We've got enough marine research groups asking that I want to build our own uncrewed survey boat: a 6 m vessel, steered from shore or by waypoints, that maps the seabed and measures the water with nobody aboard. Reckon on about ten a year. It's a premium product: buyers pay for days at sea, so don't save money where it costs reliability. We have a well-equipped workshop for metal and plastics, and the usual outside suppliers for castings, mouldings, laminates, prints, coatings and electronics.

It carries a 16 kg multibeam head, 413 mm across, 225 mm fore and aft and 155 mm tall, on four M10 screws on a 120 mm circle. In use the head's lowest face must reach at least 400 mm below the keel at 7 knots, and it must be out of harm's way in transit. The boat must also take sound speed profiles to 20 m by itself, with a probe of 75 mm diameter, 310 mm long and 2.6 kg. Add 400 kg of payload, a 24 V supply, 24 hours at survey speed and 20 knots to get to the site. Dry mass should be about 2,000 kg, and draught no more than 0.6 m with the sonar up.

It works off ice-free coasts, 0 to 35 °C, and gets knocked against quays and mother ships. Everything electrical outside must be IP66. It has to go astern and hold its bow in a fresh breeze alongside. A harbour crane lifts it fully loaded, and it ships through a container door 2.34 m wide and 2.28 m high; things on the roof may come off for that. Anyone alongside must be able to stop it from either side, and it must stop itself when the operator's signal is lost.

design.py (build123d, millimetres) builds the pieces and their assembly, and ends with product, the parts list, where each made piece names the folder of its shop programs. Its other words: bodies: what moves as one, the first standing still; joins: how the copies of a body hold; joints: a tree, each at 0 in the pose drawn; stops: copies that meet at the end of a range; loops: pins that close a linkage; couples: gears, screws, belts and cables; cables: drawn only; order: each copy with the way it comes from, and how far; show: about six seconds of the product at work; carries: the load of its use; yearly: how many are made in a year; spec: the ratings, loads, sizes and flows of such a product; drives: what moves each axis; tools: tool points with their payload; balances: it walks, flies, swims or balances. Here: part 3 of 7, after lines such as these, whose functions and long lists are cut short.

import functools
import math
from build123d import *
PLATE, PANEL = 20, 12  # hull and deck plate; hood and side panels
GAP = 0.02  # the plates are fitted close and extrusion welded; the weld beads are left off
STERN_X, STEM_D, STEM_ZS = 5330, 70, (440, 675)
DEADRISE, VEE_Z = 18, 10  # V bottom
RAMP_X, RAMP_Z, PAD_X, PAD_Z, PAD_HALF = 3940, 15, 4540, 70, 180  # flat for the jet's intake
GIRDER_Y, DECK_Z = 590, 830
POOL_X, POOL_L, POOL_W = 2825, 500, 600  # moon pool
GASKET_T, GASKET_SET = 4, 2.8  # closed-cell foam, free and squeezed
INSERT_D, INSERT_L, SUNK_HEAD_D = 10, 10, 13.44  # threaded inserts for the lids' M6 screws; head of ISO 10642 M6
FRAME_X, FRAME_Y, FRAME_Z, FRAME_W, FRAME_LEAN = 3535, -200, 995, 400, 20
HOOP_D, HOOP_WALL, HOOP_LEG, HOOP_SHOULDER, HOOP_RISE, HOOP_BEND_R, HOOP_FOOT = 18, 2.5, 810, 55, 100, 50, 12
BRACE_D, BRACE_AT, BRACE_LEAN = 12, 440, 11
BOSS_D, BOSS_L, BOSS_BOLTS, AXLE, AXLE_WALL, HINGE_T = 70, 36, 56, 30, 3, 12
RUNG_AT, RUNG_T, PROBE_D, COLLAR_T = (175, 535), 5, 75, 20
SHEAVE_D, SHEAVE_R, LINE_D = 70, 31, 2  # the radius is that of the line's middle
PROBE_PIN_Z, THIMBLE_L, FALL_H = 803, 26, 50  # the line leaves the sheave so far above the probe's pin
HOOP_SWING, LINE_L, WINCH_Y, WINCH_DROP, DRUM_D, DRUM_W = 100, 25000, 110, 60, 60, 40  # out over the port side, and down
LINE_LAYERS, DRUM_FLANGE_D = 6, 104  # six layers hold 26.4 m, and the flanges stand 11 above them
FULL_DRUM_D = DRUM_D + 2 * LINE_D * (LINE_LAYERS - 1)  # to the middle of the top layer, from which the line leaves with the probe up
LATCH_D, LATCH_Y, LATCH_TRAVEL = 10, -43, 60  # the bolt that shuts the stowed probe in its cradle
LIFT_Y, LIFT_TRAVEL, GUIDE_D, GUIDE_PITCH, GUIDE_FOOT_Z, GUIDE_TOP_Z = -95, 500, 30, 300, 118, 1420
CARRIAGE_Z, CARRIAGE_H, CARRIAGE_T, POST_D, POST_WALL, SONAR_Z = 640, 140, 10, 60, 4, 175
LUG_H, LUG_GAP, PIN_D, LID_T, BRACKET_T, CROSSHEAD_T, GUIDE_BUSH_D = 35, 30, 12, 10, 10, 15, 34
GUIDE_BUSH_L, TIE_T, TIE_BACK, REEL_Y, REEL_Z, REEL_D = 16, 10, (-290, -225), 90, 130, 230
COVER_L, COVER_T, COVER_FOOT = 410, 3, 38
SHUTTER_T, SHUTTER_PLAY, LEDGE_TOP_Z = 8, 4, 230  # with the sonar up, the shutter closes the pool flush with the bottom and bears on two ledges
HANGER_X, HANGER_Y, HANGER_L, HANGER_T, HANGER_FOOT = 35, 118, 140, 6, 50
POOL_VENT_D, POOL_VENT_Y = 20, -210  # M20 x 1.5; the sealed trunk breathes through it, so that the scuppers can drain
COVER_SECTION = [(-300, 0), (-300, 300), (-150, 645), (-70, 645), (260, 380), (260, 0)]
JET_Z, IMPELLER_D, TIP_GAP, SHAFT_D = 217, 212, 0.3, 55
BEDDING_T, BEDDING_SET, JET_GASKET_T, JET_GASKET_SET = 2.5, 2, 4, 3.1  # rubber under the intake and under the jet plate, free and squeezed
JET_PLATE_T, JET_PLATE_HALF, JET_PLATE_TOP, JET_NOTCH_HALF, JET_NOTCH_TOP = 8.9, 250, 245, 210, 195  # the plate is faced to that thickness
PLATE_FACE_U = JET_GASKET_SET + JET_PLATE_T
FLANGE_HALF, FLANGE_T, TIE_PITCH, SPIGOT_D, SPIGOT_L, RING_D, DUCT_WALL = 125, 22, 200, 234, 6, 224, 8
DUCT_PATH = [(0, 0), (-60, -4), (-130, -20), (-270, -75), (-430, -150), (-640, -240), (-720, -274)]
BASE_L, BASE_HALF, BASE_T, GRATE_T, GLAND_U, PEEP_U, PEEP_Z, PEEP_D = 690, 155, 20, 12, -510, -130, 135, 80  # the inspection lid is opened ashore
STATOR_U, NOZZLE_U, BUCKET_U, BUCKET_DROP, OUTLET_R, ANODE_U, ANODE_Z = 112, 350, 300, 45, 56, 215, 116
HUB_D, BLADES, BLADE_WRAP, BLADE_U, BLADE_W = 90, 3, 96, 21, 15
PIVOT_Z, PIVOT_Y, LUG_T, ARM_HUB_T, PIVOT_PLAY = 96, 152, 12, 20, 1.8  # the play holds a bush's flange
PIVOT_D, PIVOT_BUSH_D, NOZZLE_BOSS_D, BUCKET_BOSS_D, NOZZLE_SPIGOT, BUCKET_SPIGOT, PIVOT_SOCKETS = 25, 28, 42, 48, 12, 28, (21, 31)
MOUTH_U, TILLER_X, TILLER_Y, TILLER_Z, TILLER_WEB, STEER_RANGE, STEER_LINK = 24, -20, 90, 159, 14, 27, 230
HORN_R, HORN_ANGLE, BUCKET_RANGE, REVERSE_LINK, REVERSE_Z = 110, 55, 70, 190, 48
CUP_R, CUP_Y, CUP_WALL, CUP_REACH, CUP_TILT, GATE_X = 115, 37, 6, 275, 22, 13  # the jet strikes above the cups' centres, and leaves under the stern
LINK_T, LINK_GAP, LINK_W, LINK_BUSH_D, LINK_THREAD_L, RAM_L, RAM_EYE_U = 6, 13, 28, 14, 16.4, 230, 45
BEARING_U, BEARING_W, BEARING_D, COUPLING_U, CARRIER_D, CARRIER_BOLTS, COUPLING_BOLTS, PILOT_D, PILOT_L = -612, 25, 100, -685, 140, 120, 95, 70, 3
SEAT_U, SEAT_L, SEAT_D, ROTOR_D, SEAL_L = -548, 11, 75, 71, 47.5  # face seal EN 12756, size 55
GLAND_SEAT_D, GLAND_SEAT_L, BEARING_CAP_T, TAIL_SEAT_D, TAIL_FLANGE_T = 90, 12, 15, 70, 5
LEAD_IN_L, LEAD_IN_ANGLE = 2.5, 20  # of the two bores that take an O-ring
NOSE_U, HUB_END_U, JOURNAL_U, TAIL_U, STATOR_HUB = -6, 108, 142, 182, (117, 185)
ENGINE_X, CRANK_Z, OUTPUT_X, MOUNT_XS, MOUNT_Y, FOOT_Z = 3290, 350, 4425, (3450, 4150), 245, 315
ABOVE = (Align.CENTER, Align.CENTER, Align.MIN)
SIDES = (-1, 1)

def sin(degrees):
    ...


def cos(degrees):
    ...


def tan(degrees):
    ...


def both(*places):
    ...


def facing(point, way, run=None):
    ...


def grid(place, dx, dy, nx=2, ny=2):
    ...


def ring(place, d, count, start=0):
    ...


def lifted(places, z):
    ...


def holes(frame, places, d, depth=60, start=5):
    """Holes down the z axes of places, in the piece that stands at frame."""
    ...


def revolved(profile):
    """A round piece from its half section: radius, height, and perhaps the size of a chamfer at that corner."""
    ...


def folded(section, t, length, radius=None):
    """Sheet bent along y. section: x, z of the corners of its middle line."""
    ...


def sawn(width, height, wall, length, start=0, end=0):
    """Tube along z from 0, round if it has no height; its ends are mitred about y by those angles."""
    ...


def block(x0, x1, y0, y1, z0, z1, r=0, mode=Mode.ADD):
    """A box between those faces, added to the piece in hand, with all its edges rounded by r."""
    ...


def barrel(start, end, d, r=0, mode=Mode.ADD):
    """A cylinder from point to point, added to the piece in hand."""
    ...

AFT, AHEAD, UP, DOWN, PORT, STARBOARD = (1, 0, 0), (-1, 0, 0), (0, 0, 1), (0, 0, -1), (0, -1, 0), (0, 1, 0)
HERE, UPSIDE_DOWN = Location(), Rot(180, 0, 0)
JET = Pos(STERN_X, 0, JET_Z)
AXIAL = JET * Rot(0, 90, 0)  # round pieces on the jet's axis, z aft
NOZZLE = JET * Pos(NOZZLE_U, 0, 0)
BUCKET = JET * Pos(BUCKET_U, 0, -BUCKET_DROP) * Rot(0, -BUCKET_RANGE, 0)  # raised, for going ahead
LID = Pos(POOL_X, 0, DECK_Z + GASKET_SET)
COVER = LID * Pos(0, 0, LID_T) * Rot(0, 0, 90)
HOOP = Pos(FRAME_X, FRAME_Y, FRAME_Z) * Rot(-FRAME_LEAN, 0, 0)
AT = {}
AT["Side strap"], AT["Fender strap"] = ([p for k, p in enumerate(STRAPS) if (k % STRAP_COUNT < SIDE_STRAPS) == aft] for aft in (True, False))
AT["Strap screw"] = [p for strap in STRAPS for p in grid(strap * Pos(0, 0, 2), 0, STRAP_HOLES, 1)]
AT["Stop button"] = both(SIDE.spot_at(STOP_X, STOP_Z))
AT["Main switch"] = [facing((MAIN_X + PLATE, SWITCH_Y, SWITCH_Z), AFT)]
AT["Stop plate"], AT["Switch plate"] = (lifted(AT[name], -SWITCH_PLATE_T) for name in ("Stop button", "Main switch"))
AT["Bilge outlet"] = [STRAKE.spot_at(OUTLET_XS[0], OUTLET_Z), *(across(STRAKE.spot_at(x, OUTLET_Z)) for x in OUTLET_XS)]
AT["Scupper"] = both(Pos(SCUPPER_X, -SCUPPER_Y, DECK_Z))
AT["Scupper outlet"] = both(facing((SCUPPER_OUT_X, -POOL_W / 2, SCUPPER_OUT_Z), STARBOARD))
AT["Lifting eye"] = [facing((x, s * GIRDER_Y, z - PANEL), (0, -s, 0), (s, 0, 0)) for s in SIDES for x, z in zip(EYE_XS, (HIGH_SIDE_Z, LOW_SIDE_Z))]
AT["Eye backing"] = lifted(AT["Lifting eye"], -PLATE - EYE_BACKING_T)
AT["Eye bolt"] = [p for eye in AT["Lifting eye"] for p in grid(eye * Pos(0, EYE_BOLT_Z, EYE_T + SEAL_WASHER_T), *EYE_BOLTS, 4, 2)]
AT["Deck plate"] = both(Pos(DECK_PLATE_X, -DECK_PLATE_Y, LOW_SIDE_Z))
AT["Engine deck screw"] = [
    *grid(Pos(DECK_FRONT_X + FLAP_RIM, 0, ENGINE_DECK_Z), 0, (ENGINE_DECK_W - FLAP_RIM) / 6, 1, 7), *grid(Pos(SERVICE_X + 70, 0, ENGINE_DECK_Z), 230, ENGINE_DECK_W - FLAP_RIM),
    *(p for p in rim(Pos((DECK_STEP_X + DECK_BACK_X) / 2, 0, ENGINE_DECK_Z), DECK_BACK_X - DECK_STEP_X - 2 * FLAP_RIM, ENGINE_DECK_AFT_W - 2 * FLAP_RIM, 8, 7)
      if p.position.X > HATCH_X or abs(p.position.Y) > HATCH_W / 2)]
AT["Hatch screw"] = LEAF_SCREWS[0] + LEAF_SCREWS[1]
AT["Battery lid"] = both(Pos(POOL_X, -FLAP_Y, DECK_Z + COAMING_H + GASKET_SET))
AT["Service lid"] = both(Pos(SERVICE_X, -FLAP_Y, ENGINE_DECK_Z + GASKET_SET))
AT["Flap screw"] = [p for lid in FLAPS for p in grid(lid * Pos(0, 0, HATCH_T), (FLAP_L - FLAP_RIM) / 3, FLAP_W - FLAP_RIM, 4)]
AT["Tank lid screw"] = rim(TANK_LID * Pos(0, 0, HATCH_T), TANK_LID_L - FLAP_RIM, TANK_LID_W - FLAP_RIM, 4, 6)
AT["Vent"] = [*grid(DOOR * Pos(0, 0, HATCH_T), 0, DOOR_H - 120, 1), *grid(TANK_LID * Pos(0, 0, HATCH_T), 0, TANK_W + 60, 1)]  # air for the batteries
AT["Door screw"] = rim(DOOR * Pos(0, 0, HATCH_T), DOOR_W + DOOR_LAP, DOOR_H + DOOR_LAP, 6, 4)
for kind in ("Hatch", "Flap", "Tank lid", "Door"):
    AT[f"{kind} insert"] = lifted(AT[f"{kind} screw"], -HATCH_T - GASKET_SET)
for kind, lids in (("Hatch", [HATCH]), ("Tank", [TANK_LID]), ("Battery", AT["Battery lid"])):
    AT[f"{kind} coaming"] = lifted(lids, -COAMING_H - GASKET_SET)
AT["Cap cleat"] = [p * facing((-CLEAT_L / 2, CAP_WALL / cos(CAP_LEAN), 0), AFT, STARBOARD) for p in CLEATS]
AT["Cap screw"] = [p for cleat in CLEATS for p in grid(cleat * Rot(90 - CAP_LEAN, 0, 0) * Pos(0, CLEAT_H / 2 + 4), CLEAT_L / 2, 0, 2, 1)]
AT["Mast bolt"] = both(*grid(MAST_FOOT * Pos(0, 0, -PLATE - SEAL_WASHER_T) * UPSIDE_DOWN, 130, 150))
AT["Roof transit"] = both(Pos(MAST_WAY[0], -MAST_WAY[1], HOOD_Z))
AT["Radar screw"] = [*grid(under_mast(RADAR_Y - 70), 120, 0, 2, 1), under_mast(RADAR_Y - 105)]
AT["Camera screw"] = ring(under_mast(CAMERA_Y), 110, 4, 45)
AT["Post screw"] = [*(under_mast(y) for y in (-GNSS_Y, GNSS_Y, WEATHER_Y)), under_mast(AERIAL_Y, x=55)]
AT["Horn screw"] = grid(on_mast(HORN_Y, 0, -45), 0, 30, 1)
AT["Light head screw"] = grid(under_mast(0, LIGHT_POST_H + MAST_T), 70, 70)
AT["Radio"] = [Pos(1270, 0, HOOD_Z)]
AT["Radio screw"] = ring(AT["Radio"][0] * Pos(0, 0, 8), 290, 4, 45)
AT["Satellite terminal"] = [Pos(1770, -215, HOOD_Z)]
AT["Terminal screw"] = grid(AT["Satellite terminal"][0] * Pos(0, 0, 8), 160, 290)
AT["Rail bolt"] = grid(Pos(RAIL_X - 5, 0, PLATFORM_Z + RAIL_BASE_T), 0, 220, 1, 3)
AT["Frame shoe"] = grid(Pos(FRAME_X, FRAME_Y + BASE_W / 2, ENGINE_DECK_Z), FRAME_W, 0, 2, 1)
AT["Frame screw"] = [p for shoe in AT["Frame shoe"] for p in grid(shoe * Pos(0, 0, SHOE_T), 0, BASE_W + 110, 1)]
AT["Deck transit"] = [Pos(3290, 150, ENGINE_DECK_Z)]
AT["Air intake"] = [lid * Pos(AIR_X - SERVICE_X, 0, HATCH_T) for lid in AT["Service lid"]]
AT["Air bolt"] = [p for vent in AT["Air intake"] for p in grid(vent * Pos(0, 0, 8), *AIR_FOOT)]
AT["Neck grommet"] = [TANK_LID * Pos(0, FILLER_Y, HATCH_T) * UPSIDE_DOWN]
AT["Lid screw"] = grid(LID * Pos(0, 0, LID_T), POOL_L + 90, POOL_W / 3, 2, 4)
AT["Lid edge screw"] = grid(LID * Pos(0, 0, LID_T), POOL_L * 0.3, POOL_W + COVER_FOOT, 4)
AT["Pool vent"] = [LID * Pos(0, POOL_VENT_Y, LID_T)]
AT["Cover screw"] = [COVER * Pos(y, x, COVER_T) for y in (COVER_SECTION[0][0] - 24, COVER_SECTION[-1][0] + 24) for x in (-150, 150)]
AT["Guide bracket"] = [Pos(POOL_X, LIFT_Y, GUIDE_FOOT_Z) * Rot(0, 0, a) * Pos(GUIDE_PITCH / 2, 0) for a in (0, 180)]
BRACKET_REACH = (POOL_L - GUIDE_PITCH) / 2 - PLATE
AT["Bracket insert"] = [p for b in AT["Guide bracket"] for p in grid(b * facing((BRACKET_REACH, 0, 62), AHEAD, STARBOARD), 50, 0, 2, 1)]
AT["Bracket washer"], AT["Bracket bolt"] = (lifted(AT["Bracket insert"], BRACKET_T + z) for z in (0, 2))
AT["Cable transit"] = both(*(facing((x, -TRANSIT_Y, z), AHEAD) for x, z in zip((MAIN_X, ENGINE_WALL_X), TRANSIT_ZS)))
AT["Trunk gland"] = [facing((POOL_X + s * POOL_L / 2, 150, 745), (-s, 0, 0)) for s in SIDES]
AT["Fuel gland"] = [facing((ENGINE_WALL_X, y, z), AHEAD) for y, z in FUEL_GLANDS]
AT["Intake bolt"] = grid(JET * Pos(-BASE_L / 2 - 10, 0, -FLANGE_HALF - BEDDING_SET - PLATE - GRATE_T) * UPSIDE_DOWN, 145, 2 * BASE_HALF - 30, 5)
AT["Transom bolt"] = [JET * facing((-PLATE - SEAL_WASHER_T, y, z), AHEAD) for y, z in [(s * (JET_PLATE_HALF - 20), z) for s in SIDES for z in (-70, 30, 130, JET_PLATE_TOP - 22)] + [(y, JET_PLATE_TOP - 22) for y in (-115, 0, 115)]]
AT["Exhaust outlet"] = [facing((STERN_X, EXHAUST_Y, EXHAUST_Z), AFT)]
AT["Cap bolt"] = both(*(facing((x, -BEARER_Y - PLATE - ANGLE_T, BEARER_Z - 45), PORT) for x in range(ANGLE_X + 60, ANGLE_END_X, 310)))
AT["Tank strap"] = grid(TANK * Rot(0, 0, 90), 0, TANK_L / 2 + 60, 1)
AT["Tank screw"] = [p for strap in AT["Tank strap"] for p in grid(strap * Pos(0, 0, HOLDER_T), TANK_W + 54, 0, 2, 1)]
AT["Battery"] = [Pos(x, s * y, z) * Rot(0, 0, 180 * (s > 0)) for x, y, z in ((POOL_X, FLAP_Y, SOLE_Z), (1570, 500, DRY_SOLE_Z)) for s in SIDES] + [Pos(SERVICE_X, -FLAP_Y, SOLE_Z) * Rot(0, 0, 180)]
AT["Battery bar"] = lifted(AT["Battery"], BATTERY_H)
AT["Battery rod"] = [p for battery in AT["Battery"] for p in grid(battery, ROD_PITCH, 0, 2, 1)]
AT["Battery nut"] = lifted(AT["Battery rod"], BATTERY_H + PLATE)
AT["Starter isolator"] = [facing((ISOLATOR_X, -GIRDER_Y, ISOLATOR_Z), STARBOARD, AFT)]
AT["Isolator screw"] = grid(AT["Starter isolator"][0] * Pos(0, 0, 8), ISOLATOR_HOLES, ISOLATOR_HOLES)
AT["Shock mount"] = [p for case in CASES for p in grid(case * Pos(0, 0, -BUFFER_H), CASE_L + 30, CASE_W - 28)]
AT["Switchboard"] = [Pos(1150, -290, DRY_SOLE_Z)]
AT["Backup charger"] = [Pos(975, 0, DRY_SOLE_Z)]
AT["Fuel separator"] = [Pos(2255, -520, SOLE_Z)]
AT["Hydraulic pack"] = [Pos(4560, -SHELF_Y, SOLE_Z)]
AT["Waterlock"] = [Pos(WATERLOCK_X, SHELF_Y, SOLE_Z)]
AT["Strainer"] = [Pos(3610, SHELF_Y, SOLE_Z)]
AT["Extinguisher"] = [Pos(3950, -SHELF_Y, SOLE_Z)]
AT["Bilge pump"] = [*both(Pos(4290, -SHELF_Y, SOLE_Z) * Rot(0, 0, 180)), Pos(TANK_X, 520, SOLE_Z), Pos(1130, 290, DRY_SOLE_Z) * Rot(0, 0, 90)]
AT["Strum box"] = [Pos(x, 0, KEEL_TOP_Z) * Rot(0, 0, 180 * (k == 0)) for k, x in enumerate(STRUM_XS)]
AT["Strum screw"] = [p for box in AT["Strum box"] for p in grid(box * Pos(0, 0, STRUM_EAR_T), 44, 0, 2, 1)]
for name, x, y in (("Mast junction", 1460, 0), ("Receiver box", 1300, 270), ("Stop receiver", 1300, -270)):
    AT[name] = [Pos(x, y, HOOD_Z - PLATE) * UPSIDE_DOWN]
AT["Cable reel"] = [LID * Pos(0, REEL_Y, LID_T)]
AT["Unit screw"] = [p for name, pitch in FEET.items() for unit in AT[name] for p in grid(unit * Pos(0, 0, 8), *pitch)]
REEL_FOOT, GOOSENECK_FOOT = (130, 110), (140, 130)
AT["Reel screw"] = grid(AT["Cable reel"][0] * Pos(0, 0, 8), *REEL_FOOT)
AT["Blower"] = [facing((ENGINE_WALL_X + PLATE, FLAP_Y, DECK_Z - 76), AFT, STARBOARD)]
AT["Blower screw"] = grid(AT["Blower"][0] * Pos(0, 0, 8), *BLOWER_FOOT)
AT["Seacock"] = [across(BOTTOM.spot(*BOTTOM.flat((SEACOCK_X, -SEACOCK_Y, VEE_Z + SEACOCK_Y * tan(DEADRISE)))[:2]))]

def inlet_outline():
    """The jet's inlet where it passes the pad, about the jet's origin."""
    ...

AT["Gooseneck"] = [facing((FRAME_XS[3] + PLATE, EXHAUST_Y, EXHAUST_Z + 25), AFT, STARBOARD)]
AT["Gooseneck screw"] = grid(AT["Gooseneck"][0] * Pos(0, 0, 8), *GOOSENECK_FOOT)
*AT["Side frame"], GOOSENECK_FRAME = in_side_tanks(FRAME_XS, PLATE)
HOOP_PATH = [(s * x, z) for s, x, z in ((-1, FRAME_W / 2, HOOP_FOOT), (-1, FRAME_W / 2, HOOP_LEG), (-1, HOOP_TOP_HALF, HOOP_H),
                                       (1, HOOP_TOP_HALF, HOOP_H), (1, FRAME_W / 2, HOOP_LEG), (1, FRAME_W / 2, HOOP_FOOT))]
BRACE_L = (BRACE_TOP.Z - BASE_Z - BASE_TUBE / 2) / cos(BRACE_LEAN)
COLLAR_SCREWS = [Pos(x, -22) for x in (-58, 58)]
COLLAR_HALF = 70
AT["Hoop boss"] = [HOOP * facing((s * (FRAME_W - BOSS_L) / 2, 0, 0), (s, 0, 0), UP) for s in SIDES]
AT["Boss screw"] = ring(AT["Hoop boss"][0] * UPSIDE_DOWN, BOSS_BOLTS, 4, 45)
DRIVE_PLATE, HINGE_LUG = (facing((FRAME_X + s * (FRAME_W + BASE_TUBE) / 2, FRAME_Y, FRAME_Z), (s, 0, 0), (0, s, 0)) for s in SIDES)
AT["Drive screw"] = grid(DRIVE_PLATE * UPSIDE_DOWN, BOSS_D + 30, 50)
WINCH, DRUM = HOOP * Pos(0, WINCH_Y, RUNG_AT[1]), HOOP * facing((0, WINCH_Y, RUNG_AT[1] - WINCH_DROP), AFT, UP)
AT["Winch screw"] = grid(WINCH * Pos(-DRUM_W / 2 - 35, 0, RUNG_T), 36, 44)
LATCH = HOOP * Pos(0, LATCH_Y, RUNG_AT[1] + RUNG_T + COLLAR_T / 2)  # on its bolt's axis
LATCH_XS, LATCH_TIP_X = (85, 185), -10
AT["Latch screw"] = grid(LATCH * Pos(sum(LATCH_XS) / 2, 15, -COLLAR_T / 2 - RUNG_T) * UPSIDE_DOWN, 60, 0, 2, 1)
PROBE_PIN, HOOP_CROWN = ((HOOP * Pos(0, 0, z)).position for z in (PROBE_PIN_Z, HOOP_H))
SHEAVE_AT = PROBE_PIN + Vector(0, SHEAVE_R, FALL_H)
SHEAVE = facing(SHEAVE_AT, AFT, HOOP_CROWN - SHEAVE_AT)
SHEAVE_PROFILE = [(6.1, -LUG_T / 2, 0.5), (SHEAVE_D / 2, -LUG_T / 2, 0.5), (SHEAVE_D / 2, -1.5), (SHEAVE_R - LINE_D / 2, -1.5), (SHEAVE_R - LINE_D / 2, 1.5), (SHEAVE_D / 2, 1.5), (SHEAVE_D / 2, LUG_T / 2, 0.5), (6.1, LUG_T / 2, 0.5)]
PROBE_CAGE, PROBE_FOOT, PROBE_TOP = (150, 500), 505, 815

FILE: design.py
def make_hoop():
    with BuildPart() as hoop:
        with BuildLine(Plane.XZ) as path:
            FilletPolyline(*HOOP_PATH, radius=HOOP_BEND_R)
        with BuildSketch(Plane.XY.offset(HOOP_FOOT)):
            with Locations((-FRAME_W / 2, 0)):
                Circle(HOOP_D / 2)
                Circle(HOOP_D / 2 - HOOP_WALL, mode=Mode.SUBTRACT)
        sweep(path=path.wire())
    return hoop.part


def make_brace():
    return sawn(BRACE_D, 0, 0, BRACE_L, BRACE_LEAN, FRAME_LEAN + BRACE_LEAN - 90)


def rung(winch):
    with BuildPart() as plate:
        with BuildSketch():
            SlotOverall(FRAME_W + 32, 32)
            with Locations((0, -42)):
                RectangleRounded(2 * COLLAR_HALF + 30, WINCH_Y + 76 if winch else 104, 10, align=(Align.CENTER, Align.MIN))
            if winch:
                with Locations((sum(LATCH_XS) / 2 - 10, LATCH_Y - 17)):
                    RectangleRounded(120, 60, 8, align=(Align.CENTER, Align.MIN))  # carries the latch
            with Locations((0, -PROBE_D)):
                SlotCenterToCenter(2 * PROBE_D, PROBE_D + 6, rotation=90, mode=Mode.SUBTRACT)
            with GridLocations(FRAME_W, 0, 2, 1):
                Circle(HOOP_D / 2 + 0.2, mode=Mode.SUBTRACT)
            if winch:
                with Locations((0, WINCH_Y - FULL_DRUM_D / 2)):
                    SlotOverall(DRUM_W + 24, 28, mode=Mode.SUBTRACT)  # clears the line by 7 or more, from the full drum and the empty one
        extrude(amount=RUNG_T)
        holes(HERE, lifted(COLLAR_SCREWS, RUNG_T), 6)
        if winch:
            holes(HOOP * Pos(0, 0, RUNG_AT[1]), AT["Winch screw"] + AT["Latch screw"], 6.6)
    return plate.part


def make_rung():
    return rung(False)


def make_winch_rung():
    return rung(True)


COLLAR_PINCH = facing((22, 59, COLLAR_T / 2), AFT)


def make_probe_collar():
    with BuildPart() as collar:
        with BuildSketch():
            RectangleRounded(2 * COLLAR_HALF, 104, 30)
            with Locations((0, 52)):
                RectangleRounded(44, 32, 3)
            Circle(PROBE_D / 2, mode=Mode.SUBTRACT)
            Rectangle(3, 80, align=(Align.CENTER, Align.MIN), mode=Mode.SUBTRACT)
        extrude(amount=COLLAR_T)
        holes(HERE, lifted(COLLAR_SCREWS, COLLAR_T), 6.6)
        holes(HERE, [COLLAR_PINCH], 6, 50)
        holes(HERE, [COLLAR_PINCH], 6.6, 22)
    return collar.part


def make_probe_cradle():
    """Open to port, with a flared mouth that gathers the probe as the hoop rises. Its aft horn guides the latch's bolt."""
    r = PROBE_D / 2 + 0.2
    with BuildPart() as cradle:
        with BuildSketch():
            with Locations((0, -4)):
                RectangleRounded(2 * COLLAR_HALF + 20, 112, 10)
            Circle(r, mode=Mode.SUBTRACT)
            Polygon((-r, 0), (-r - 16, -60), (r + 16, -60), (r, 0), align=None, mode=Mode.SUBTRACT)
        extrude(amount=COLLAR_T)
        holes(HERE, lifted(COLLAR_SCREWS, COLLAR_T), 6.6)
        holes(HERE, [facing((COLLAR_HALF + 10, LATCH_Y, COLLAR_T / 2), AFT)], LATCH_D + 0.5, 50)
    return cradle.part


def make_probe_latch():
    with BuildPart() as unit:
        block(*LATCH_XS, -14, 26, -COLLAR_T / 2, 14, 2)
        barrel((0, 0, 0), (LATCH_XS[1] - 10, 0, 0), LATCH_D + 0.1, mode=Mode.SUBTRACT)
        holes(LATCH, AT["Latch screw"], 6, RUNG_T + 14)
    return unit.part


def make_latch_bolt():
    """Shut, it reaches past the probe's middle, 0.5 off its skin."""
    with BuildPart() as bolt:
        barrel((LATCH_TIP_X, 0, 0), (LATCH_XS[1] - 10 - LATCH_TRAVEL, 0, 0), LATCH_D, 2)
    return bolt.part


def make_probe_body():
    with BuildPart() as body:
        barrel((0, 0, PROBE_FOOT), (0, 0, PROBE_TOP), PROBE_D, 8)
        block(-4.5, 4.5, -18, 18, PROBE_PIN_Z - 12, PROBE_TOP, mode=Mode.SUBTRACT)
        barrel((-5, 0, PROBE_PIN_Z), (5, 0, PROBE_PIN_Z), 8)  # pin for the line's thimble
    return body.part


def make_probe_thimble():
    with BuildPart() as thimble:
        barrel((-4, 0, 0), (4, 0, 0), 20, 2)
        barrel((0, 0, 0), (0, 0, THIMBLE_L), 6)
        barrel((-4, 0, 0), (4, 0, 0), 8.2, mode=Mode.SUBTRACT)
    return thimble.part


def make_probe_cage():
    """Stays on the hoop, and guards the coil that reads and charges the docked probe across the gap under its foot."""
    foot, top = PROBE_CAGE
    with BuildPart() as cage:
        barrel((0, 0, foot), (0, 0, top), PROBE_D)
        barrel((0, 0, foot + 65), (0, 0, top), PROBE_D - 6, mode=Mode.SUBTRACT)
        for z in range(foot + 95, top - 20, 42):
            for a in (0, 60, 120):
                barrel((-50 * cos(a), -50 * sin(a), z), (50 * cos(a), 50 * sin(a), z), 24, mode=Mode.SUBTRACT)
        barrel((0, 0, foot), (0, 0, top), 36)
    return cage.part


REST_D, REST_WALL, REST_L = 60, 3, PROBE_CAGE[0] - AXLE / 2


def make_probe_rest():
    return sawn(REST_D, 0, REST_WALL, REST_L)


def make_sheave():
    return revolved(SHEAVE_PROFILE)


def make_sheave_cheek():
    reach = (HOOP_CROWN - SHEAVE_AT).length
    with BuildPart() as cheek:
        with BuildSketch():
            Circle(SHEAVE_D / 2 + 2)  # keeps a slack line on the sheave
            Rectangle(reach, LINK_W, align=(Align.MIN, Align.CENTER))
            with Locations((reach, 0)):
                Circle(HOOP_D / 2 + 0.1, mode=Mode.SUBTRACT)
            Circle(6.1, mode=Mode.SUBTRACT)
        extrude(amount=LINK_T)
    return cheek.part


def make_winch():
    """Hangs under the rung by its gear case; the drum lies aft of it."""
    x = -DRUM_W / 2 - 35
    with BuildPart() as unit:
        block(x - 28, x + 28, -32, 32, -WINCH_DROP - 36, 0, 4)
        barrel((x, 0, -WINCH_DROP), (x, 0, -WINCH_DROP - 160), 52, 5)
        barrel((x, 0, -WINCH_DROP), (0, 0, -WINCH_DROP), 16, mode=Mode.SUBTRACT)
        holes(WINCH, AT["Winch screw"], 6, RUNG_T + 15)
    return unit.part


def make_winch_drum():
    half, core, rim = DRUM_W / 2, (DRUM_D - LINE_D) / 2, DRUM_FLANGE_D / 2
    return revolved([(0, -half - 35), (7.95, -half - 35), (7.95, -half - 4), (rim, -half - 4, 1), (rim, -half), (core, -half), (core, half), (rim, half), (rim, half + 4, 1), (0, half + 4)])


def make_winch_line():
    """The full layers, under the one that runs off."""
    with BuildPart() as layers:
        Cylinder((FULL_DRUM_D - LINE_D) / 2, DRUM_W)
        Hole((DRUM_D - LINE_D) / 2)
    return layers.part


# Sonar lift

LIFT = Pos(POOL_X, LIFT_Y)
GUIDES = grid(LIFT, GUIDE_PITCH, 0, 2, 1)
SONAR_SCREWS = ring(Pos(POOL_X, 0, SONAR_Z + CARRIAGE_T), 120, 4, 45)
LOW_PIN_Z, TOP_PIN_Z = CARRIAGE_Z + CARRIAGE_T + LUG_H, GUIDE_TOP_Z - LUG_H
PIN_LUG_T, POST_L = 8, CARRIAGE_Z + CARRIAGE_H + 8 - SONAR_Z
LID_WAYS = [LID * Pos(x, y, LID_T) for x, y in ((0, 0), (-120, 150), (120, 150))]
COVER_LINE = [(COVER_SECTION[0][0] - COVER_FOOT, COVER_T / 2), *((y, max(z, COVER_T / 2)) for y, z in COVER_SECTION), (COVER_SECTION[-1][0] + COVER_FOOT, COVER_T / 2)]
COVER_SEAM = tuple((a + b) / 2 for a, b in zip(*COVER_SECTION[2:4]))  # a butt weld along the ridge, ground flush
COVER_PORT, COVER_STARBOARD = [*COVER_LINE[:4], COVER_SEAM], [COVER_SEAM, *COVER_LINE[4:]]
BRACKET_SECTION = [(-22, -BRACKET_T / 2), (BRACKET_REACH - BRACKET_T / 2, -BRACKET_T / 2), (BRACKET_REACH - BRACKET_T / 2, 90)]
STOP_H = CARRIAGE_Z - LIFT_TRAVEL + CARRIAGE_T - (GUIDE_BUSH_L - 2) - GUIDE_FOOT_Z - TIE_T
GUIDE_STOP = [(GUIDE_D / 2 + 0.1, 0), (26, 0, 0.5), (26, STOP_H, 2), (GUIDE_D / 2 + 0.1, STOP_H)]
ACTUATOR_D, ACTUATOR_WAY_D, GUIDE_SEAL_H = 46, 56, 7
POOL_LID_L, POOL_LID_W = POOL_L + 130, POOL_W + 2 * COVER_FOOT
SHUTTER, SHUTTER_HALF, SHUTTER_BEND = Pos(POOL_X, 0) * Rot(0, 0, 90), POOL_W / 2 - SHUTTER_PLAY - 2, 1.5 * SHUTTER_T


def over_vee(y, height):
    """The point at that y which lies so high above the bottom's face."""
    return y, VEE_Z + abs(y) * tan(DEADRISE) + height / cos(DEADRISE)


SHUTTER_SECTION = [over_vee(y, SHUTTER_T / 2) for y in (-SHUTTER_HALF, 0, SHUTTER_HALF)]
HANGER_SECTION = [(HANGER_Y, SONAR_Z), *(over_vee(HANGER_Y + run * cos(DEADRISE), SHUTTER_T + HANGER_T / 2) for run in (0, HANGER_FOOT))]
AT["Shutter hanger"] = [Pos(POOL_X + HANGER_X, 0) * Rot(0, 0, s * 90) for s in SIDES]
HANGER_SEAT = Pos(HANGER_Y, 0, HANGER_SECTION[1][1]) * Rot(0, -DEADRISE, 0) * Pos(HANGER_FOOT - 18, 0, -HANGER_T / 2 - SHUTTER_T) * UPSIDE_DOWN
AT["Shutter screw"] = [p for hanger in AT["Shutter hanger"] for p in grid(hanger * HANGER_SEAT, 0, 50, 1, 3)]


def make_guide():
    length = GUIDE_TOP_Z - GUIDE_FOOT_Z
    with BuildPart() as rod:
        Cylinder(GUIDE_D / 2, length, align=ABOVE)
        holes(HERE, [UPSIDE_DOWN, Pos(0, 0, length)], 10, 24)
    return rod.part


def make_guide_bracket():
    with BuildPart() as bracket:
        add(folded(BRACKET_SECTION, BRACKET_T, 84, 1.5 * BRACKET_T))
        holes(HERE, [HERE], 11)
        holes(AT["Guide bracket"][0], AT["Bracket bolt"][:2], 11)
    return bracket.part


def make_guide_tie():
    """Holds the guides' feet at their pitch, however the trunk's walls grow, and passes behind the sonar."""
    # The guides are welded in from below, in a chamfer that is dressed flush
    back, front = (y - LIFT_Y for y in TIE_BACK)
    with BuildPart() as plate:
        with BuildSketch() as outline:
            for half, start, mode in ((GUIDE_PITCH / 2 + 35, back, Mode.ADD), (GUIDE_PITCH / 2 - 26, front, Mode.SUBTRACT)):
                with Locations((0, start)):
                    Rectangle(2 * half, 30 - start, align=(Align.CENTER, Align.MIN), mode=mode)
            fillet(outline.vertices(), 15)
        extrude(amount=TIE_T)
        holes(LIFT, lifted(GUIDES, TIE_T), GUIDE_D + 0.2)
    return plate.part


def make_pool_shutter():
    """The sonar's two arrays fill its window. It bears 50 kPa of slamming at 125 MPa."""
    with BuildPart() as plate:
        add(folded(SHUTTER_SECTION, SHUTTER_T, POOL_L - 2 * SHUTTER_PLAY, SHUTTER_BEND))
        for reach, aft in ((148, -42), (52, 113)):  # for the receiver and the transmitter
            with BuildSketch(Plane.XZ.offset(-118)):
                edge = [Vector(SHUTTER_SECTION[1]) + Vector(reach, rise).rotate(Axis.Z, DEADRISE) for rise in (-SHUTTER_T, SHUTTER_T)]
                Polygon((0, -SHUTTER_T), *edge, *((-p.X, p.Y) for p in edge[::-1]), align=None)
            extrude(amount=118 + aft, mode=Mode.SUBTRACT)
        with Locations(*(SHUTTER.inverse() * p for p in AT["Shutter screw"])):
            CounterSinkHole(3.3, SUNK_HEAD_D / 2, SHUTTER_T, 90)
    return plate.part


def make_shutter_hanger():
    with BuildPart() as hanger:
        add(folded(HANGER_SECTION, HANGER_T, HANGER_L, 1.5 * HANGER_T))
        holes(AT["Shutter hanger"][0], AT["Shutter screw"][:3], 6, SHUTTER_T + HANGER_T + 1)
    return hanger.part


def make_guide_stop():
    return revolved(GUIDE_STOP)


def carriage_plate(window):
    half = GUIDE_PITCH / 2 + GUIDE_D
    with BuildPart() as plate:
        with BuildSketch():
            Polygon((-half, -42), (half, -42), (half, 30), (35, 50 - LIFT_Y), (-35, 50 - LIFT_Y), (-half, 30), align=None)
            with Locations((0, -LIFT_Y)):
                Circle(POST_D / 2 + 0.1, mode=Mode.SUBTRACT)
            if window:
                Circle(window / 2, mode=Mode.SUBTRACT)
        extrude(amount=CARRIAGE_T)
        holes(LIFT, lifted(GUIDES, CARRIAGE_T), GUIDE_BUSH_D)
    return plate.part


def make_carriage_floor():
    return carriage_plate(0)


def make_carriage_top():
    return carriage_plate(54)


def make_sonar_post():
    return sawn(POST_D, 0, POST_WALL, POST_L)


def make_sonar_flange():
    with BuildPart() as plate:
        with BuildSketch():
            with Locations((HANGER_X + HANGER_L / 2 + 8, 0)):
                RectangleRounded(185, 2 * (HANGER_Y + 2 * HANGER_T), 8, align=(Align.MAX, Align.CENTER))
            Circle(18, mode=Mode.SUBTRACT)
        extrude(amount=CARRIAGE_T)
        holes(Pos(POOL_X, 0, SONAR_Z), SONAR_SCREWS, 11)
    return plate.part


def make_pin_lug():
    with BuildPart() as lug:
        with BuildSketch():
            Rectangle(36, LUG_H, align=(Align.CENTER, Align.MAX))
            Circle(18)
            Circle(PIN_D / 2 + 0.1, mode=Mode.SUBTRACT)
        extrude(amount=PIN_LUG_T)
    return lug.part


def make_crosshead():
    with BuildPart() as plate:
        with BuildSketch():
            RectangleRounded(GUIDE_PITCH + 40, 70, 10)
        extrude(amount=CROSSHEAD_T)
        holes(LIFT, lifted(GUIDES, CROSSHEAD_T), 11)
    return plate.part


def make_pool_lid():
    with BuildPart() as plate:
        with BuildSketch():
            RectangleRounded(POOL_LID_L, POOL_LID_W, 20)
            with Locations((0, LIFT_Y)):
                Circle(ACTUATOR_WAY_D / 2, mode=Mode.SUBTRACT)
        extrude(amount=LID_T)
        holes(LID, lifted(GUIDES, DECK_Z + LID_T), GUIDE_D + 0.5)
        holes(LID, LID_WAYS, 25)
        holes(LID, AT["Lid screw"], 9)
        holes(LID, AT["Cover screw"], 6)
        holes(LID, AT["Reel screw"], 8)
        holes(LID, AT["Pool vent"], POOL_VENT_D)
        with Locations(*(LID.inverse() * p for p in AT["Lid edge screw"])):
            CounterSinkHole(3.3, SUNK_HEAD_D / 2, LID_T, 90)
    return plate.part


def make_pool_vent():
    with BuildPart() as valve:
        add(revolved([(0, -12), (POOL_VENT_D / 2, -12, 1), (POOL_VENT_D / 2, 0), (14, 0), (14, 12), (22, 12), (22, 70, 4), (0, 70)]))
        hexagon(30, 0, 12)
    return valve.part


def make_pool_gasket():
    with BuildPart() as gasket:
        with BuildSketch():
            RectangleRounded(POOL_LID_L, POOL_LID_W, 20)
            RectangleRounded(POOL_L, POOL_W, PLATE, mode=Mode.SUBTRACT)
        extrude(amount=GASKET_T)
        holes(LID, AT["Lid screw"], 9)
        holes(LID, AT["Lid edge screw"] + AT["Cover screw"][:2], 7)
    return gasket.part


def make_cover_port():
    (y0, z0), (y1, z1) = COVER_SECTION[1:3]
    slope = Vector(y1 - y0, 0, z1 - z0).normalized()
    with BuildPart() as cover:
        add(folded(COVER_PORT, COVER_T, COVER_L, 2 * COVER_T))
        with BuildSketch(Plane(Vector(y1, 0, z1) - slope * 70, (0, 1, 0), slope.cross(Vector(0, 1, 0)))):
            with GridLocations(38, 0, 5, 1):
                RectangleRounded(33, 70, 4)  # vent
        extrude(amount=COVER_T, both=True, mode=Mode.SUBTRACT)
        holes(COVER, AT["Cover screw"], 6.6, 5)
    return cover.part


def make_cover_starboard():
    with BuildPart() as cover:
        add(folded(COVER_STARBOARD, COVER_T, COVER_L, 2 * COVER_T))
        holes(COVER, AT["Cover screw"], 6.6, 5)
    return cover.part


def make_cover_end():
    with BuildPart() as plate:
        with BuildSketch() as outline:
            Polygon(*COVER_SECTION[::-1], align=None)
            offset(amount=-COVER_T / 2 - GAP, kind=Kind.INTERSECTION)
            fillet(outline.vertices().filter_by(lambda v: v.Y > COVER_T), 2 * COVER_T)
        extrude(amount=COVER_T)
    return plate.part


def make_actuator():
    """Pin along y at the origin, rod downward."""
    length = TOP_PIN_Z - LOW_PIN_Z
    with BuildPart() as unit:
        barrel((0, -14.5, 0), (0, 14.5, 0), 30)
        barrel((0, -LUG_GAP / 2, 0), (0, LUG_GAP / 2, 0), 18)  # spacer sleeve in the eye
        block(-15, 15, -14.5, 14.5, -25, 0)
        block(-92, 30, -32, 32, -80, -22, 8)
        barrel((-58, 0, -75), (-58, 0, -215), 60, 4)
        barrel((0, 0, -75), (0, 0, 45 - length), ACTUATOR_D, 2)
        barrel((0, 0, -90), (0, 0, -length), 25, mode=Mode.SUBTRACT)
        barrel((0, -20, 0), (0, 20, 0), PIN_D + 0.2, mode=Mode.SUBTRACT)
    return unit.part


def make_actuator_rod():
    with BuildPart() as rod:
        barrel((0, -14.5, 0), (0, 14.5, 0), 30)
        barrel((0, -LUG_GAP / 2, 0), (0, LUG_GAP / 2, 0), 18)  # spacer sleeve in the eye
        barrel((0, 0, 0), (0, 0, TOP_PIN_Z - LOW_PIN_Z - 90), 24.9)
        barrel((0, -20, 0), (0, 20, 0), PIN_D + 0.2, mode=Mode.SUBTRACT)
    return rod.part


def make_cable_reel():
    """Its spring keeps the sonar's cable taut over the lift's whole travel; the cable comes in from below."""
    with BuildPart() as unit:
        foot_plate(*REEL_FOOT)
        block(-30, 30, -50, 50, 4, REEL_Z)
        barrel((-35, 0, REEL_Z), (35, 0, REEL_Z), REEL_D, 8)
        barrel((-60, 0, REEL_Z), (0, 0, REEL_Z), 60, 4)  # slip ring
        barrel((0, -REEL_Y, 40), (0, -REEL_Y, REEL_Z), 30)
    return unit.part


def make_sonar():
    with BuildPart() as unit:
        block(-110, 110, -110, 110, -80, 0, 12)
        block(-110, 110, -45, 45, -150, -70, 14)  # transmitter, fore and aft
        with BuildSketch(Plane.YZ.offset(-115)):
            with Locations((0, 60)):
                Circle(215)
            Rectangle(500, 200, align=(Align.CENTER, Align.MAX), mode=Mode.INTERSECT)
        extrude(amount=70)  # curved receiver, athwartships
        holes(Pos(POOL_X, 0, SONAR_Z), SONAR_SCREWS, 10, 32)
    return unit.part


# Waterjet

CAST_STOCK, DRAFT, TUBE_MOUTH_U, TUBE_BORE, TUBE_D, BLADE_EDGE = 3, 1.2, -412, 65, 83, 1.7
BORE_R = IMPELLER_D / 2 + TIP_GAP
LUG_IN_Z, ARM_IN_Y = PIVOT_Z + PIVOT_PLAY, PIVOT_Y + PIVOT_PLAY
LINK_H = LINK_GAP + 2 * LINK_T  # a link is two straps, which take its pins in double shear
HORN_PIN = BUCKET * Rot(0, -HORN_ANGLE, 0) * Pos(HORN_R, -ARM_IN_Y - LUG_T / 2, 0)
REVERSE_EYE_X = HORN_PIN.position.X - math.sqrt(REVERSE_LINK**2 - (JET_Z + REVERSE_Z - HORN_PIN.position.Z) ** 2)
TILLER_PIN = NOZZLE * Pos(TILLER_X, TILLER_Y, TILLER_Z)
AT["Ram"] = [JET * Pos(0, TILLER_Y, TILLER_Z), JET * Pos(0, -ARM_IN_Y - LUG_T / 2, REVERSE_Z) * Rot(90, 0, 0)]
AT["Ram rod"] = [AT["Ram"][0] * Pos(NOZZLE_U + TILLER_X - STEER_LINK, 0), AT["Ram"][1] * Pos(REVERSE_EYE_X - STERN_X, 0)]
LINKS = [TILLER_PIN * Rot(0, 0, 180), facing(HORN_PIN.position, PORT, (REVERSE_EYE_X - HORN_PIN.position.X, 0, JET_Z + REVERSE_Z - HORN_PIN.position.Z))]
AT["Steering link"], AT["Reverse link"] = ([p * Pos(0, 0, z) for z in (-LINK_H / 2, LINK_GAP / 2)] for p in LINKS)
AT["Link spacer"] = [p * Pos(length / 2, 0, -LINK_GAP / 2) for p, length in zip(LINKS, (STEER_LINK, REVERSE_LINK))]
AT["Link screw"] = lifted([*LINKS, *AT["Ram rod"], SHEAVE], -LINK_H / 2)
AT["Link bush"] = lifted([*LINKS, *AT["Ram rod"]], -LUG_T / 2)
AT["Link nut"] = [p * UPSIDE_DOWN for p in AT["Link screw"]]
AT["Ram screw"] = [p for ram in AT["Ram"] for p in grid(ram * facing((PLATE_FACE_U, 0, 0), AFT, UP), 36, 36)]
AT["Pivot sleeve"] = [NOZZLE * facing((0, 0, s * PIVOT_Z), (0, 0, s)) for s in SIDES]
AT["Bucket sleeve"] = [BUCKET * facing((0, s * PIVOT_Y, 0), (0, s, 0)) for s in SIDES]
AT["Pivot bush"], AT["Bucket bush"] = [*lifted(AT["Pivot sleeve"], PIVOT_PLAY), HINGE_LUG], lifted(AT["Bucket sleeve"], PIVOT_PLAY)
AT["Pivot screw"], AT["Bucket screw"] = (lifted(AT[name], PIVOT_PLAY + t + 3.3) for name, t in (("Pivot sleeve", LUG_T), ("Bucket sleeve", ARM_HUB_T)))

AT["Tie bolt"] = grid(AXIAL * Pos(0, 0, STATOR_U + 16), TIE_PITCH, TIE_PITCH)
AT["Carrier screw"] = ring(AXIAL * Pos(0, 0, BEARING_U - BEARING_CAP_T) * UPSIDE_DOWN, CARRIER_BOLTS, 4, 45)
AT["Tail screw"] = ring(AXIAL * Pos(0, 0, STATOR_HUB[0] - TAIL_FLANGE_T) * UPSIDE_DOWN, (TAIL_SEAT_D + HUB_D) / 2, 3)
AT["Coupling bolt"] = ring(AXIAL * Pos(0, 0, COUPLING_U + 12), COUPLING_BOLTS, 4, 45)
AT["Output bolt"] = ring(facing((OUTPUT_X + 12, 0, JET_Z), AFT, UP), COUPLING_BOLTS, 4, 45)
PEEP = JET * Pos(PEEP_U, 0, PEEP_Z)
AT["Inspection screw"] = ring(PEEP * Pos(0, 0, 8), PEEP_D + 24, 4, 45)
CUPS = Pos(CUP_REACH, 0, 0) * Rot(0, -CUP_TILT, 0)  # the rims of the bucket's two cups, x into them
STATOR_ANODES = [JET * facing((ANODE_U, 0, s * ANODE_Z), (0, 0, s)) for s in SIDES]
AT["Anode"] = [*both(JET * facing((PLATE_FACE_U, -222, -20), AFT)), *both(BUCKET * facing((190, -ARM_IN_Y - LUG_T, -5), PORT)), NOZZLE * facing((MOUTH_U + TILLER_WEB, 72, 100), AFT),
               *STATOR_ANODES, PEEP * Pos(0, 0, -16) * UPSIDE_DOWN]  # each aluminium piece that bushes or a gasket insulate has its own; the last guards the intake from inside
AT["Anode screw"] = lifted(AT["Anode"], 12)
KEYS = {"Impeller key": (12, 8, 80, 40, 50), "Coupling key": (12, 8, 63, 40, BEARING_U - 36)}  # DIN 6885: width, height, length, shaft, middle
AT["Seal screw"] = [AXIAL * Rot(0, 0, a) * facing((ROTOR_D / 2, 0, SEAT_U + SEAL_L - 7), AFT) for a in (135, 225)]


def drafted(half_width, x0, x1, z0, z1):
    """A cast slab across the parting y = 0, added to the piece in hand."""
    with BuildSketch(Plane.XZ) as face:
        with Locations(((x0 + x1) / 2, (z0 + z1) / 2)):
            Rectangle(x1 - x0, z1 - z0)
    extrude(face.sketch, amount=half_width, both=True, taper=DRAFT)


def cast_boss(foot, way, d, length, taper=0):
    """A round boss whose end carries machining stock, slightly domed for draft."""
    profile = [(0, 0), (d / 2 + length * tan(taper), 0), (d / 2, length + CAST_STOCK - 1), (0, length + CAST_STOCK - 1 + d / 2 * tan(3))]
    add(facing(foot, way) * revolved(profile))


@functools.cache
def duct(wall):
    """The water's way from the inlet to the impeller, or the casting round it."""
    path = Edge.make_spline([(u, 0, z) for u, z in DUCT_PATH], tangents=[AHEAD, Vector(-1, 0, -0.42).normalized()])
    spots = [(Vector(40, 0, 0), Vector(AHEAD)), *((path @ (k / 18), path % (k / 18)) for k in range(19))]
    return Solid.make_loft([Wire(Edge.make_ellipse(BORE_R + wall / abs(way.X), BORE_R + wall - 1e-3, Plane(at, UP, AFT))) for at, way in spots])


@functools.cache
def intake_body():
    """The intake as cast, before its core is taken out."""
    floor = -FLANGE_HALF - 2 * CAST_STOCK
    with BuildPart() as body:
        add(duct(DUCT_WALL))
        split(bisect_by=Plane.XY.offset(-FLANGE_HALF + 4))
        split(bisect_by=Plane.YZ.offset(-5), keep=Keep.BOTTOM)
        drafted(BASE_HALF, -BASE_L, 2 * CAST_STOCK, floor, BASE_T - FLANGE_HALF)
        drafted(FLANGE_HALF, -FLANGE_T - 3, 2 * CAST_STOCK, floor, FLANGE_HALF + 2)
        for bolt in AT["Intake bolt"][::2]:
            u = bolt.position.X - STERN_X
            drafted(BASE_HALF - 4, u - 12, u + 12, -FLANGE_HALF, BASE_T + 4 - FLANGE_HALF)  # ribs over the bolts' holes
        barrel((GLAND_U + 10, 0, 0), (-210, 0, 0), TUBE_D)
        cast_boss((GLAND_U + 20, 0, 0), AHEAD, CARRIER_D, 20)
        with Locations(Pos(GLAND_U + 20, 0, 0) * Rot(0, 90, 0)):
            Cone(CARRIER_D / 2, TUBE_D / 2 - 1, 6, align=ABOVE)
        block(GLAND_U + 10, -330, -5, 5, -100, 0)  # web under the shaft's tube
        drafted(TUBE_D / 2 - 2, TUBE_MOUTH_U - 12, TUBE_MOUTH_U + 70, -50, 0)
        cast_boss((PEEP_U, 0, 40), UP, PEEP_D + 42, PEEP_Z - 40)
    return body.part


@functools.cache
def intake_core():
    """The sand core with its prints."""
    with BuildPart() as core:
        add(duct(0))
        split(bisect_by=Plane.XY.offset(-FLANGE_HALF - 40))
        barrel((GLAND_U - 40, 0, 0), (-180, 0, 0), TUBE_BORE)
        block(TUBE_MOUTH_U, -300, 2 - TUBE_BORE / 2, TUBE_BORE / 2 - 2, -75, 0)  # blunts the mouth of the shaft's tube
        barrel((PEEP_U, 0, 0), (PEEP_U, 0, PEEP_Z + 40), PEEP_D - 2 * CAST_STOCK)
        with BuildSketch(Plane.XY.offset(-FLANGE_HALF - 40)):
            with Locations((-250, 0)):
                Ellipse(140, 85)  # blunts the inlet's lip
        extrude(amount=48)
    return core.part


def make_intake():
    with BuildPart() as intake:
        add(intake_body())
        add(intake_core(), mode=Mode.SUBTRACT)
        split(bisect_by=Plane.XY.offset(-FLANGE_HALF))
        split(bisect_by=Plane.YZ, keep=Keep.BOTTOM)
        split(bisect_by=Plane.XY.offset(PEEP_Z), keep=Keep.BOTTOM)
        barrel((GLAND_U - 10, 0, 0), (GLAND_U, 0, 0), CARRIER_D + 4, mode=Mode.SUBTRACT)
        barrel((GLAND_U - 1, 0, 0), (GLAND_U + GLAND_SEAT_L + 1, 0, 0), GLAND_SEAT_D, mode=Mode.SUBTRACT)
        barrel((-SPIGOT_L, 0, 0), (1, 0, 0), SPIGOT_D, mode=Mode.SUBTRACT)
        holes(JET, [PEEP], PEEP_D, 70)
        for mouth, d in ((facing((GLAND_U, 0, 0), AFT), GLAND_SEAT_D), (facing((PEEP_U, 0, PEEP_Z), DOWN), PEEP_D)):
            with Locations(mouth):
                Cone(d / 2 + LEAD_IN_L * tan(LEAD_IN_ANGLE), d / 2 - LEAD_IN_L * tan(LEAD_IN_ANGLE), 2 * LEAD_IN_L, align=ABOVE, mode=Mode.SUBTRACT)
        holes(JET, lifted(AT["Intake bolt"], -GRATE_T - PLATE - BEDDING_SET), 10, 16)  # blind, as are those of the tie bolts: no water passes them
        holes(JET, lifted(AT["Tie bolt"], -STATOR_U - 16), 10, 17)
        holes(JET, lifted(AT["Carrier screw"], BEARING_U - BEARING_CAP_T - GLAND_U), 10, 28)
        holes(JET, lifted(AT["Inspection screw"], -8), 8, 18)
    return intake.part


GRATE = JET * Pos(0, 0, -FLANGE_HALF - BEDDING_SET - PLATE - GRATE_T)


def make_grate():
    with BuildPart() as plate:
        with BuildSketch():
            with Locations((-BASE_L / 2 - 10, 0)):
                RectangleRounded(BASE_L, 2 * BASE_HALF + 10, 60)
            with Locations((-385, 0)):
                with GridLocations(0, 44, 1, 5):
                    SlotOverall(550, 36, mode=Mode.SUBTRACT)
        extrude(amount=GRATE_T)
        holes(GRATE, AT["Intake bolt"], 11)
    return plate.part


INTAKE_SEAT = JET * Pos(0, 0, -FLANGE_HALF - BEDDING_SET)


def make_intake_gasket():
    with BuildPart() as gasket:
        with BuildSketch():
            Rectangle(BASE_L, 2 * BASE_HALF, align=(Align.MAX, Align.CENTER))
            add(inlet_outline(), mode=Mode.SUBTRACT)
        extrude(amount=BEDDING_T)
        holes(INTAKE_SEAT, AT["Intake bolt"], 11)
    return gasket.part


JET_PLATE = JET * facing((JET_GASKET_SET, 0, 0), AFT, STARBOARD)


def transom_cover(t):
    """The jet plate or its gasket, with the holes that both have."""
    low = PAD_Z - JET_Z
    half = [(PAD_HALF, low), (JET_PLATE_HALF, low + (JET_PLATE_HALF - PAD_HALF) * tan(DEADRISE)), (JET_PLATE_HALF, JET_PLATE_TOP)]
    with BuildPart() as plate:
        with BuildSketch() as outline:
            Polygon(*half, *((-y, z) for y, z in half[::-1]), align=None)
            fillet(outline.vertices(), 12)
            Circle(SPIGOT_D / 2 + 0.3, mode=Mode.SUBTRACT)
        extrude(amount=t)
        holes(JET_PLATE, AT["Transom bolt"] + AT["Tie bolt"], 11, 140)
        holes(JET_PLATE, [ram * facing((PLATE_FACE_U, 0, 0), AFT) for ram in AT["Ram"]], 28.5)
        holes(JET_PLATE, AT["Ram screw"], 6.6)
    return plate.part


def make_jet_plate():
    with BuildPart() as plate:
        add(transom_cover(JET_PLATE_T))
        holes(JET_PLATE, AT["Anode"][:2], 8)
    return plate.part


def make_jet_gasket():
    return transom_cover(JET_GASKET_T)


SPIGOT_R = SPIGOT_D / 2 - 0.03
PUMP_HOUSING = [(RING_D / 2, -SPIGOT_L, 0.5), (SPIGOT_R, -SPIGOT_L, 0.5), (SPIGOT_R, PLATE_FACE_U), (122, PLATE_FACE_U, 0.5), (122, STATOR_U, 0.5),
                (SPIGOT_R, STATOR_U), (SPIGOT_R, STATOR_U + SPIGOT_L - 0.5, 0.5), (RING_D / 2, STATOR_U + SPIGOT_L - 0.5, 0.5)]
# The wear ring is bedded in epoxy, which keeps the sea out of the joint and the steel off the aluminium; its ends stand clear of intake and stator.
WEAR_RING = [(BORE_R, 0.5 - SPIGOT_L, 0.5), (RING_D / 2 - 0.1, 0.5 - SPIGOT_L, 1), (RING_D / 2 - 0.1, STATOR_U + SPIGOT_L - 0.5, 1), (BORE_R, STATOR_U + SPIGOT_L - 0.5, 0.5)]
# Two 7309 back to back take the impeller's 11 kN for 3300 hours at full power. The shoulder behind them is 54 across, and leads the seal in at 14 degrees.
SHAFT_THREAD, THREAD_L, RELIEF_R, NUT_U, SHOULDER_U = (30, 2), 32, 13.4, COUPLING_U - PILOT_L, BEARING_U + 2 * BEARING_W
SHAFT = [(0, NUT_U - THREAD_L), (15, NUT_U - THREAD_L, 1.4), (15, NUT_U - 1), (RELIEF_R, NUT_U - 1), (RELIEF_R, NUT_U + 3), (19.99, NUT_U + 3, 1), (19.99, BEARING_U + 2),
         (22.505, BEARING_U + 2, 1), (22.505, SHOULDER_U), (SHAFT_D / 2 - 0.5, SHOULDER_U), (SHAFT_D / 2, SHOULDER_U + 2), (SHAFT_D / 2, NOSE_U, 0.5), (19.99, NOSE_U), (19.99, HUB_END_U - 3, 1),
         (RELIEF_R, HUB_END_U - 3), (RELIEF_R, HUB_END_U + 1), (15, HUB_END_U + 1), (15, HUB_END_U + THREAD_L, 1.4), (12.38, HUB_END_U + THREAD_L), (12.38, TAIL_U, 1), (0, TAIL_U)]
GLAND_R, CARRIER_GROOVE, DRAIN_U = GLAND_SEAT_D / 2 - 0.07, (GLAND_U + 4, GLAND_U + 8), SHOULDER_U + 4
BEARING_CARRIER = [(BEARING_D / 2, BEARING_U, 0.5), (CARRIER_D / 2, BEARING_U, 1), (CARRIER_D / 2, GLAND_U, 1), (GLAND_R, GLAND_U), (GLAND_R, CARRIER_GROOVE[0]),
                   *((GLAND_SEAT_D / 2 - 2.4, u) for u in CARRIER_GROOVE), (GLAND_R, CARRIER_GROOVE[1]), (GLAND_R, GLAND_U + GLAND_SEAT_L, 0.5),
                   (SEAT_D / 2 + 1, GLAND_U + GLAND_SEAT_L, 0.5), (SEAT_D / 2 + 1, SEAT_U + SEAT_L + 2.5), (SEAT_D / 2, SEAT_U + SEAT_L), (SEAT_D / 2, SEAT_U), (SEAT_D / 2 - 4, SEAT_U),
                   (SEAT_D / 2 - 4, DRAIN_U + 4), (BEARING_D / 2 - 5, DRAIN_U + 4), (BEARING_D / 2 - 5, SHOULDER_U), (BEARING_D / 2, SHOULDER_U)]
BEARING_CAP = [(36, BEARING_U - BEARING_CAP_T, 0.5), (CARRIER_D / 2, BEARING_U - BEARING_CAP_T, 1), (CARRIER_D / 2, BEARING_U, 0.5), (BEARING_D / 2 - 5, BEARING_U), (BEARING_D / 2 - 5, BEARING_U - 2),
               (30, BEARING_U - 2), (30, BEARING_U - 7), (36, BEARING_U - 7)]
PILOT_R = PILOT_D / 2 - 0.02  # centres the cardan shaft
DRIVE_FLANGE = [(20, NUT_U, 0.5), (PILOT_R, NUT_U, 0.5), (PILOT_R, COUPLING_U), (60, COUPLING_U, 1), (60, COUPLING_U + 12, 1), (31, COUPLING_U + 12), (31, BEARING_U - 20, 1), (27.5, BEARING_U - 20),
                (27.5, BEARING_U, 0.5), (20, BEARING_U, 0.5)]
TAIL_FRONT_U, TAIL_WELL_U = STATOR_HUB[0] - TAIL_FLANGE_T, TAIL_U + 14
TAIL_BEARING = [(29, TAIL_FRONT_U, 0.5), (HUB_D / 2 + 2, TAIL_FRONT_U, 1), (HUB_D / 2 + 2, STATOR_HUB[0]), (TAIL_SEAT_D / 2 + 0.03, STATOR_HUB[0]), (TAIL_SEAT_D / 2 + 0.03, STATOR_HUB[1]), (30, STATOR_HUB[1] + 30), (3, 285), (0, 285),
                (0, TAIL_WELL_U), (12.5, TAIL_WELL_U), (12.5, JOURNAL_U, 1), (29, JOURNAL_U)]
INSPECTION_LID = [(0, -16), (PEEP_D / 2 - 0.05, -16, 1), (PEEP_D / 2 - 0.05, -10), (PEEP_D / 2 - 2.4, -10), (PEEP_D / 2 - 2.4, -6), (PEEP_D / 2 - 0.05, -6), (PEEP_D / 2 - 0.05, 0), (PEEP_D / 2 + 21, 0, 0.5), (PEEP_D / 2 + 21, 8, 1), (0, 8)]


def sleeve(spigot, lug):
    """A pivot's pin. Its spigot takes the load into the stator, and the screw only keeps it there."""
    r, top = PIVOT_D / 2 - 0.015, PIVOT_PLAY + lug + 0.3
    return [(5.25, -spigot), (r, -spigot, 0.5), (r, top), (17, top, 0.3), (17, top + 3, 0.3), (5.25, top + 3)]


PIVOT_SLEEVE, BUCKET_SLEEVE = sleeve(NOZZLE_SPIGOT, LUG_T), sleeve(BUCKET_SPIGOT, ARM_HUB_T)


def make_pump_housing():
    return revolved(PUMP_HOUSING)


def make_wear_ring():
    return revolved(WEAR_RING)


def key_shape(name):
    width, height, length, shaft, middle = KEYS[name]
    return Solid.extrude((Plane((shaft / 2 - height / 2 - 1, 0, middle), UP, AFT) * SlotOverall(length, width, mode=Mode.PRIVATE)).face(), (height, 0, 0))


def make_shaft():
    seats = [key_shape(name) for name in KEYS]
    with BuildPart() as shaft:
        add(revolved(SHAFT))
        add(seats, mode=Mode.SUBTRACT)
    return shaft.part


def keyway_top(name):
    _, height, _, shaft, _ = KEYS[name]
    return shaft / 2 + height / 2 - 0.7


def keyway(name, z0, z1):
    width = KEYS[name][0]
    block(0, keyway_top(name), -width / 2, width / 2, z0, z1, mode=Mode.SUBTRACT)


def make_bearing_carrier():
    with BuildPart() as carrier:
        add(revolved(BEARING_CARRIER))
        holes(AXIAL, AT["Carrier screw"], 11, 130)
        barrel((40, 0, DRAIN_U), (CARRIER_D, 0, DRAIN_U), 5, mode=Mode.SUBTRACT)  # what weeps through the seal drains here, short of the bearings
    return carrier.part
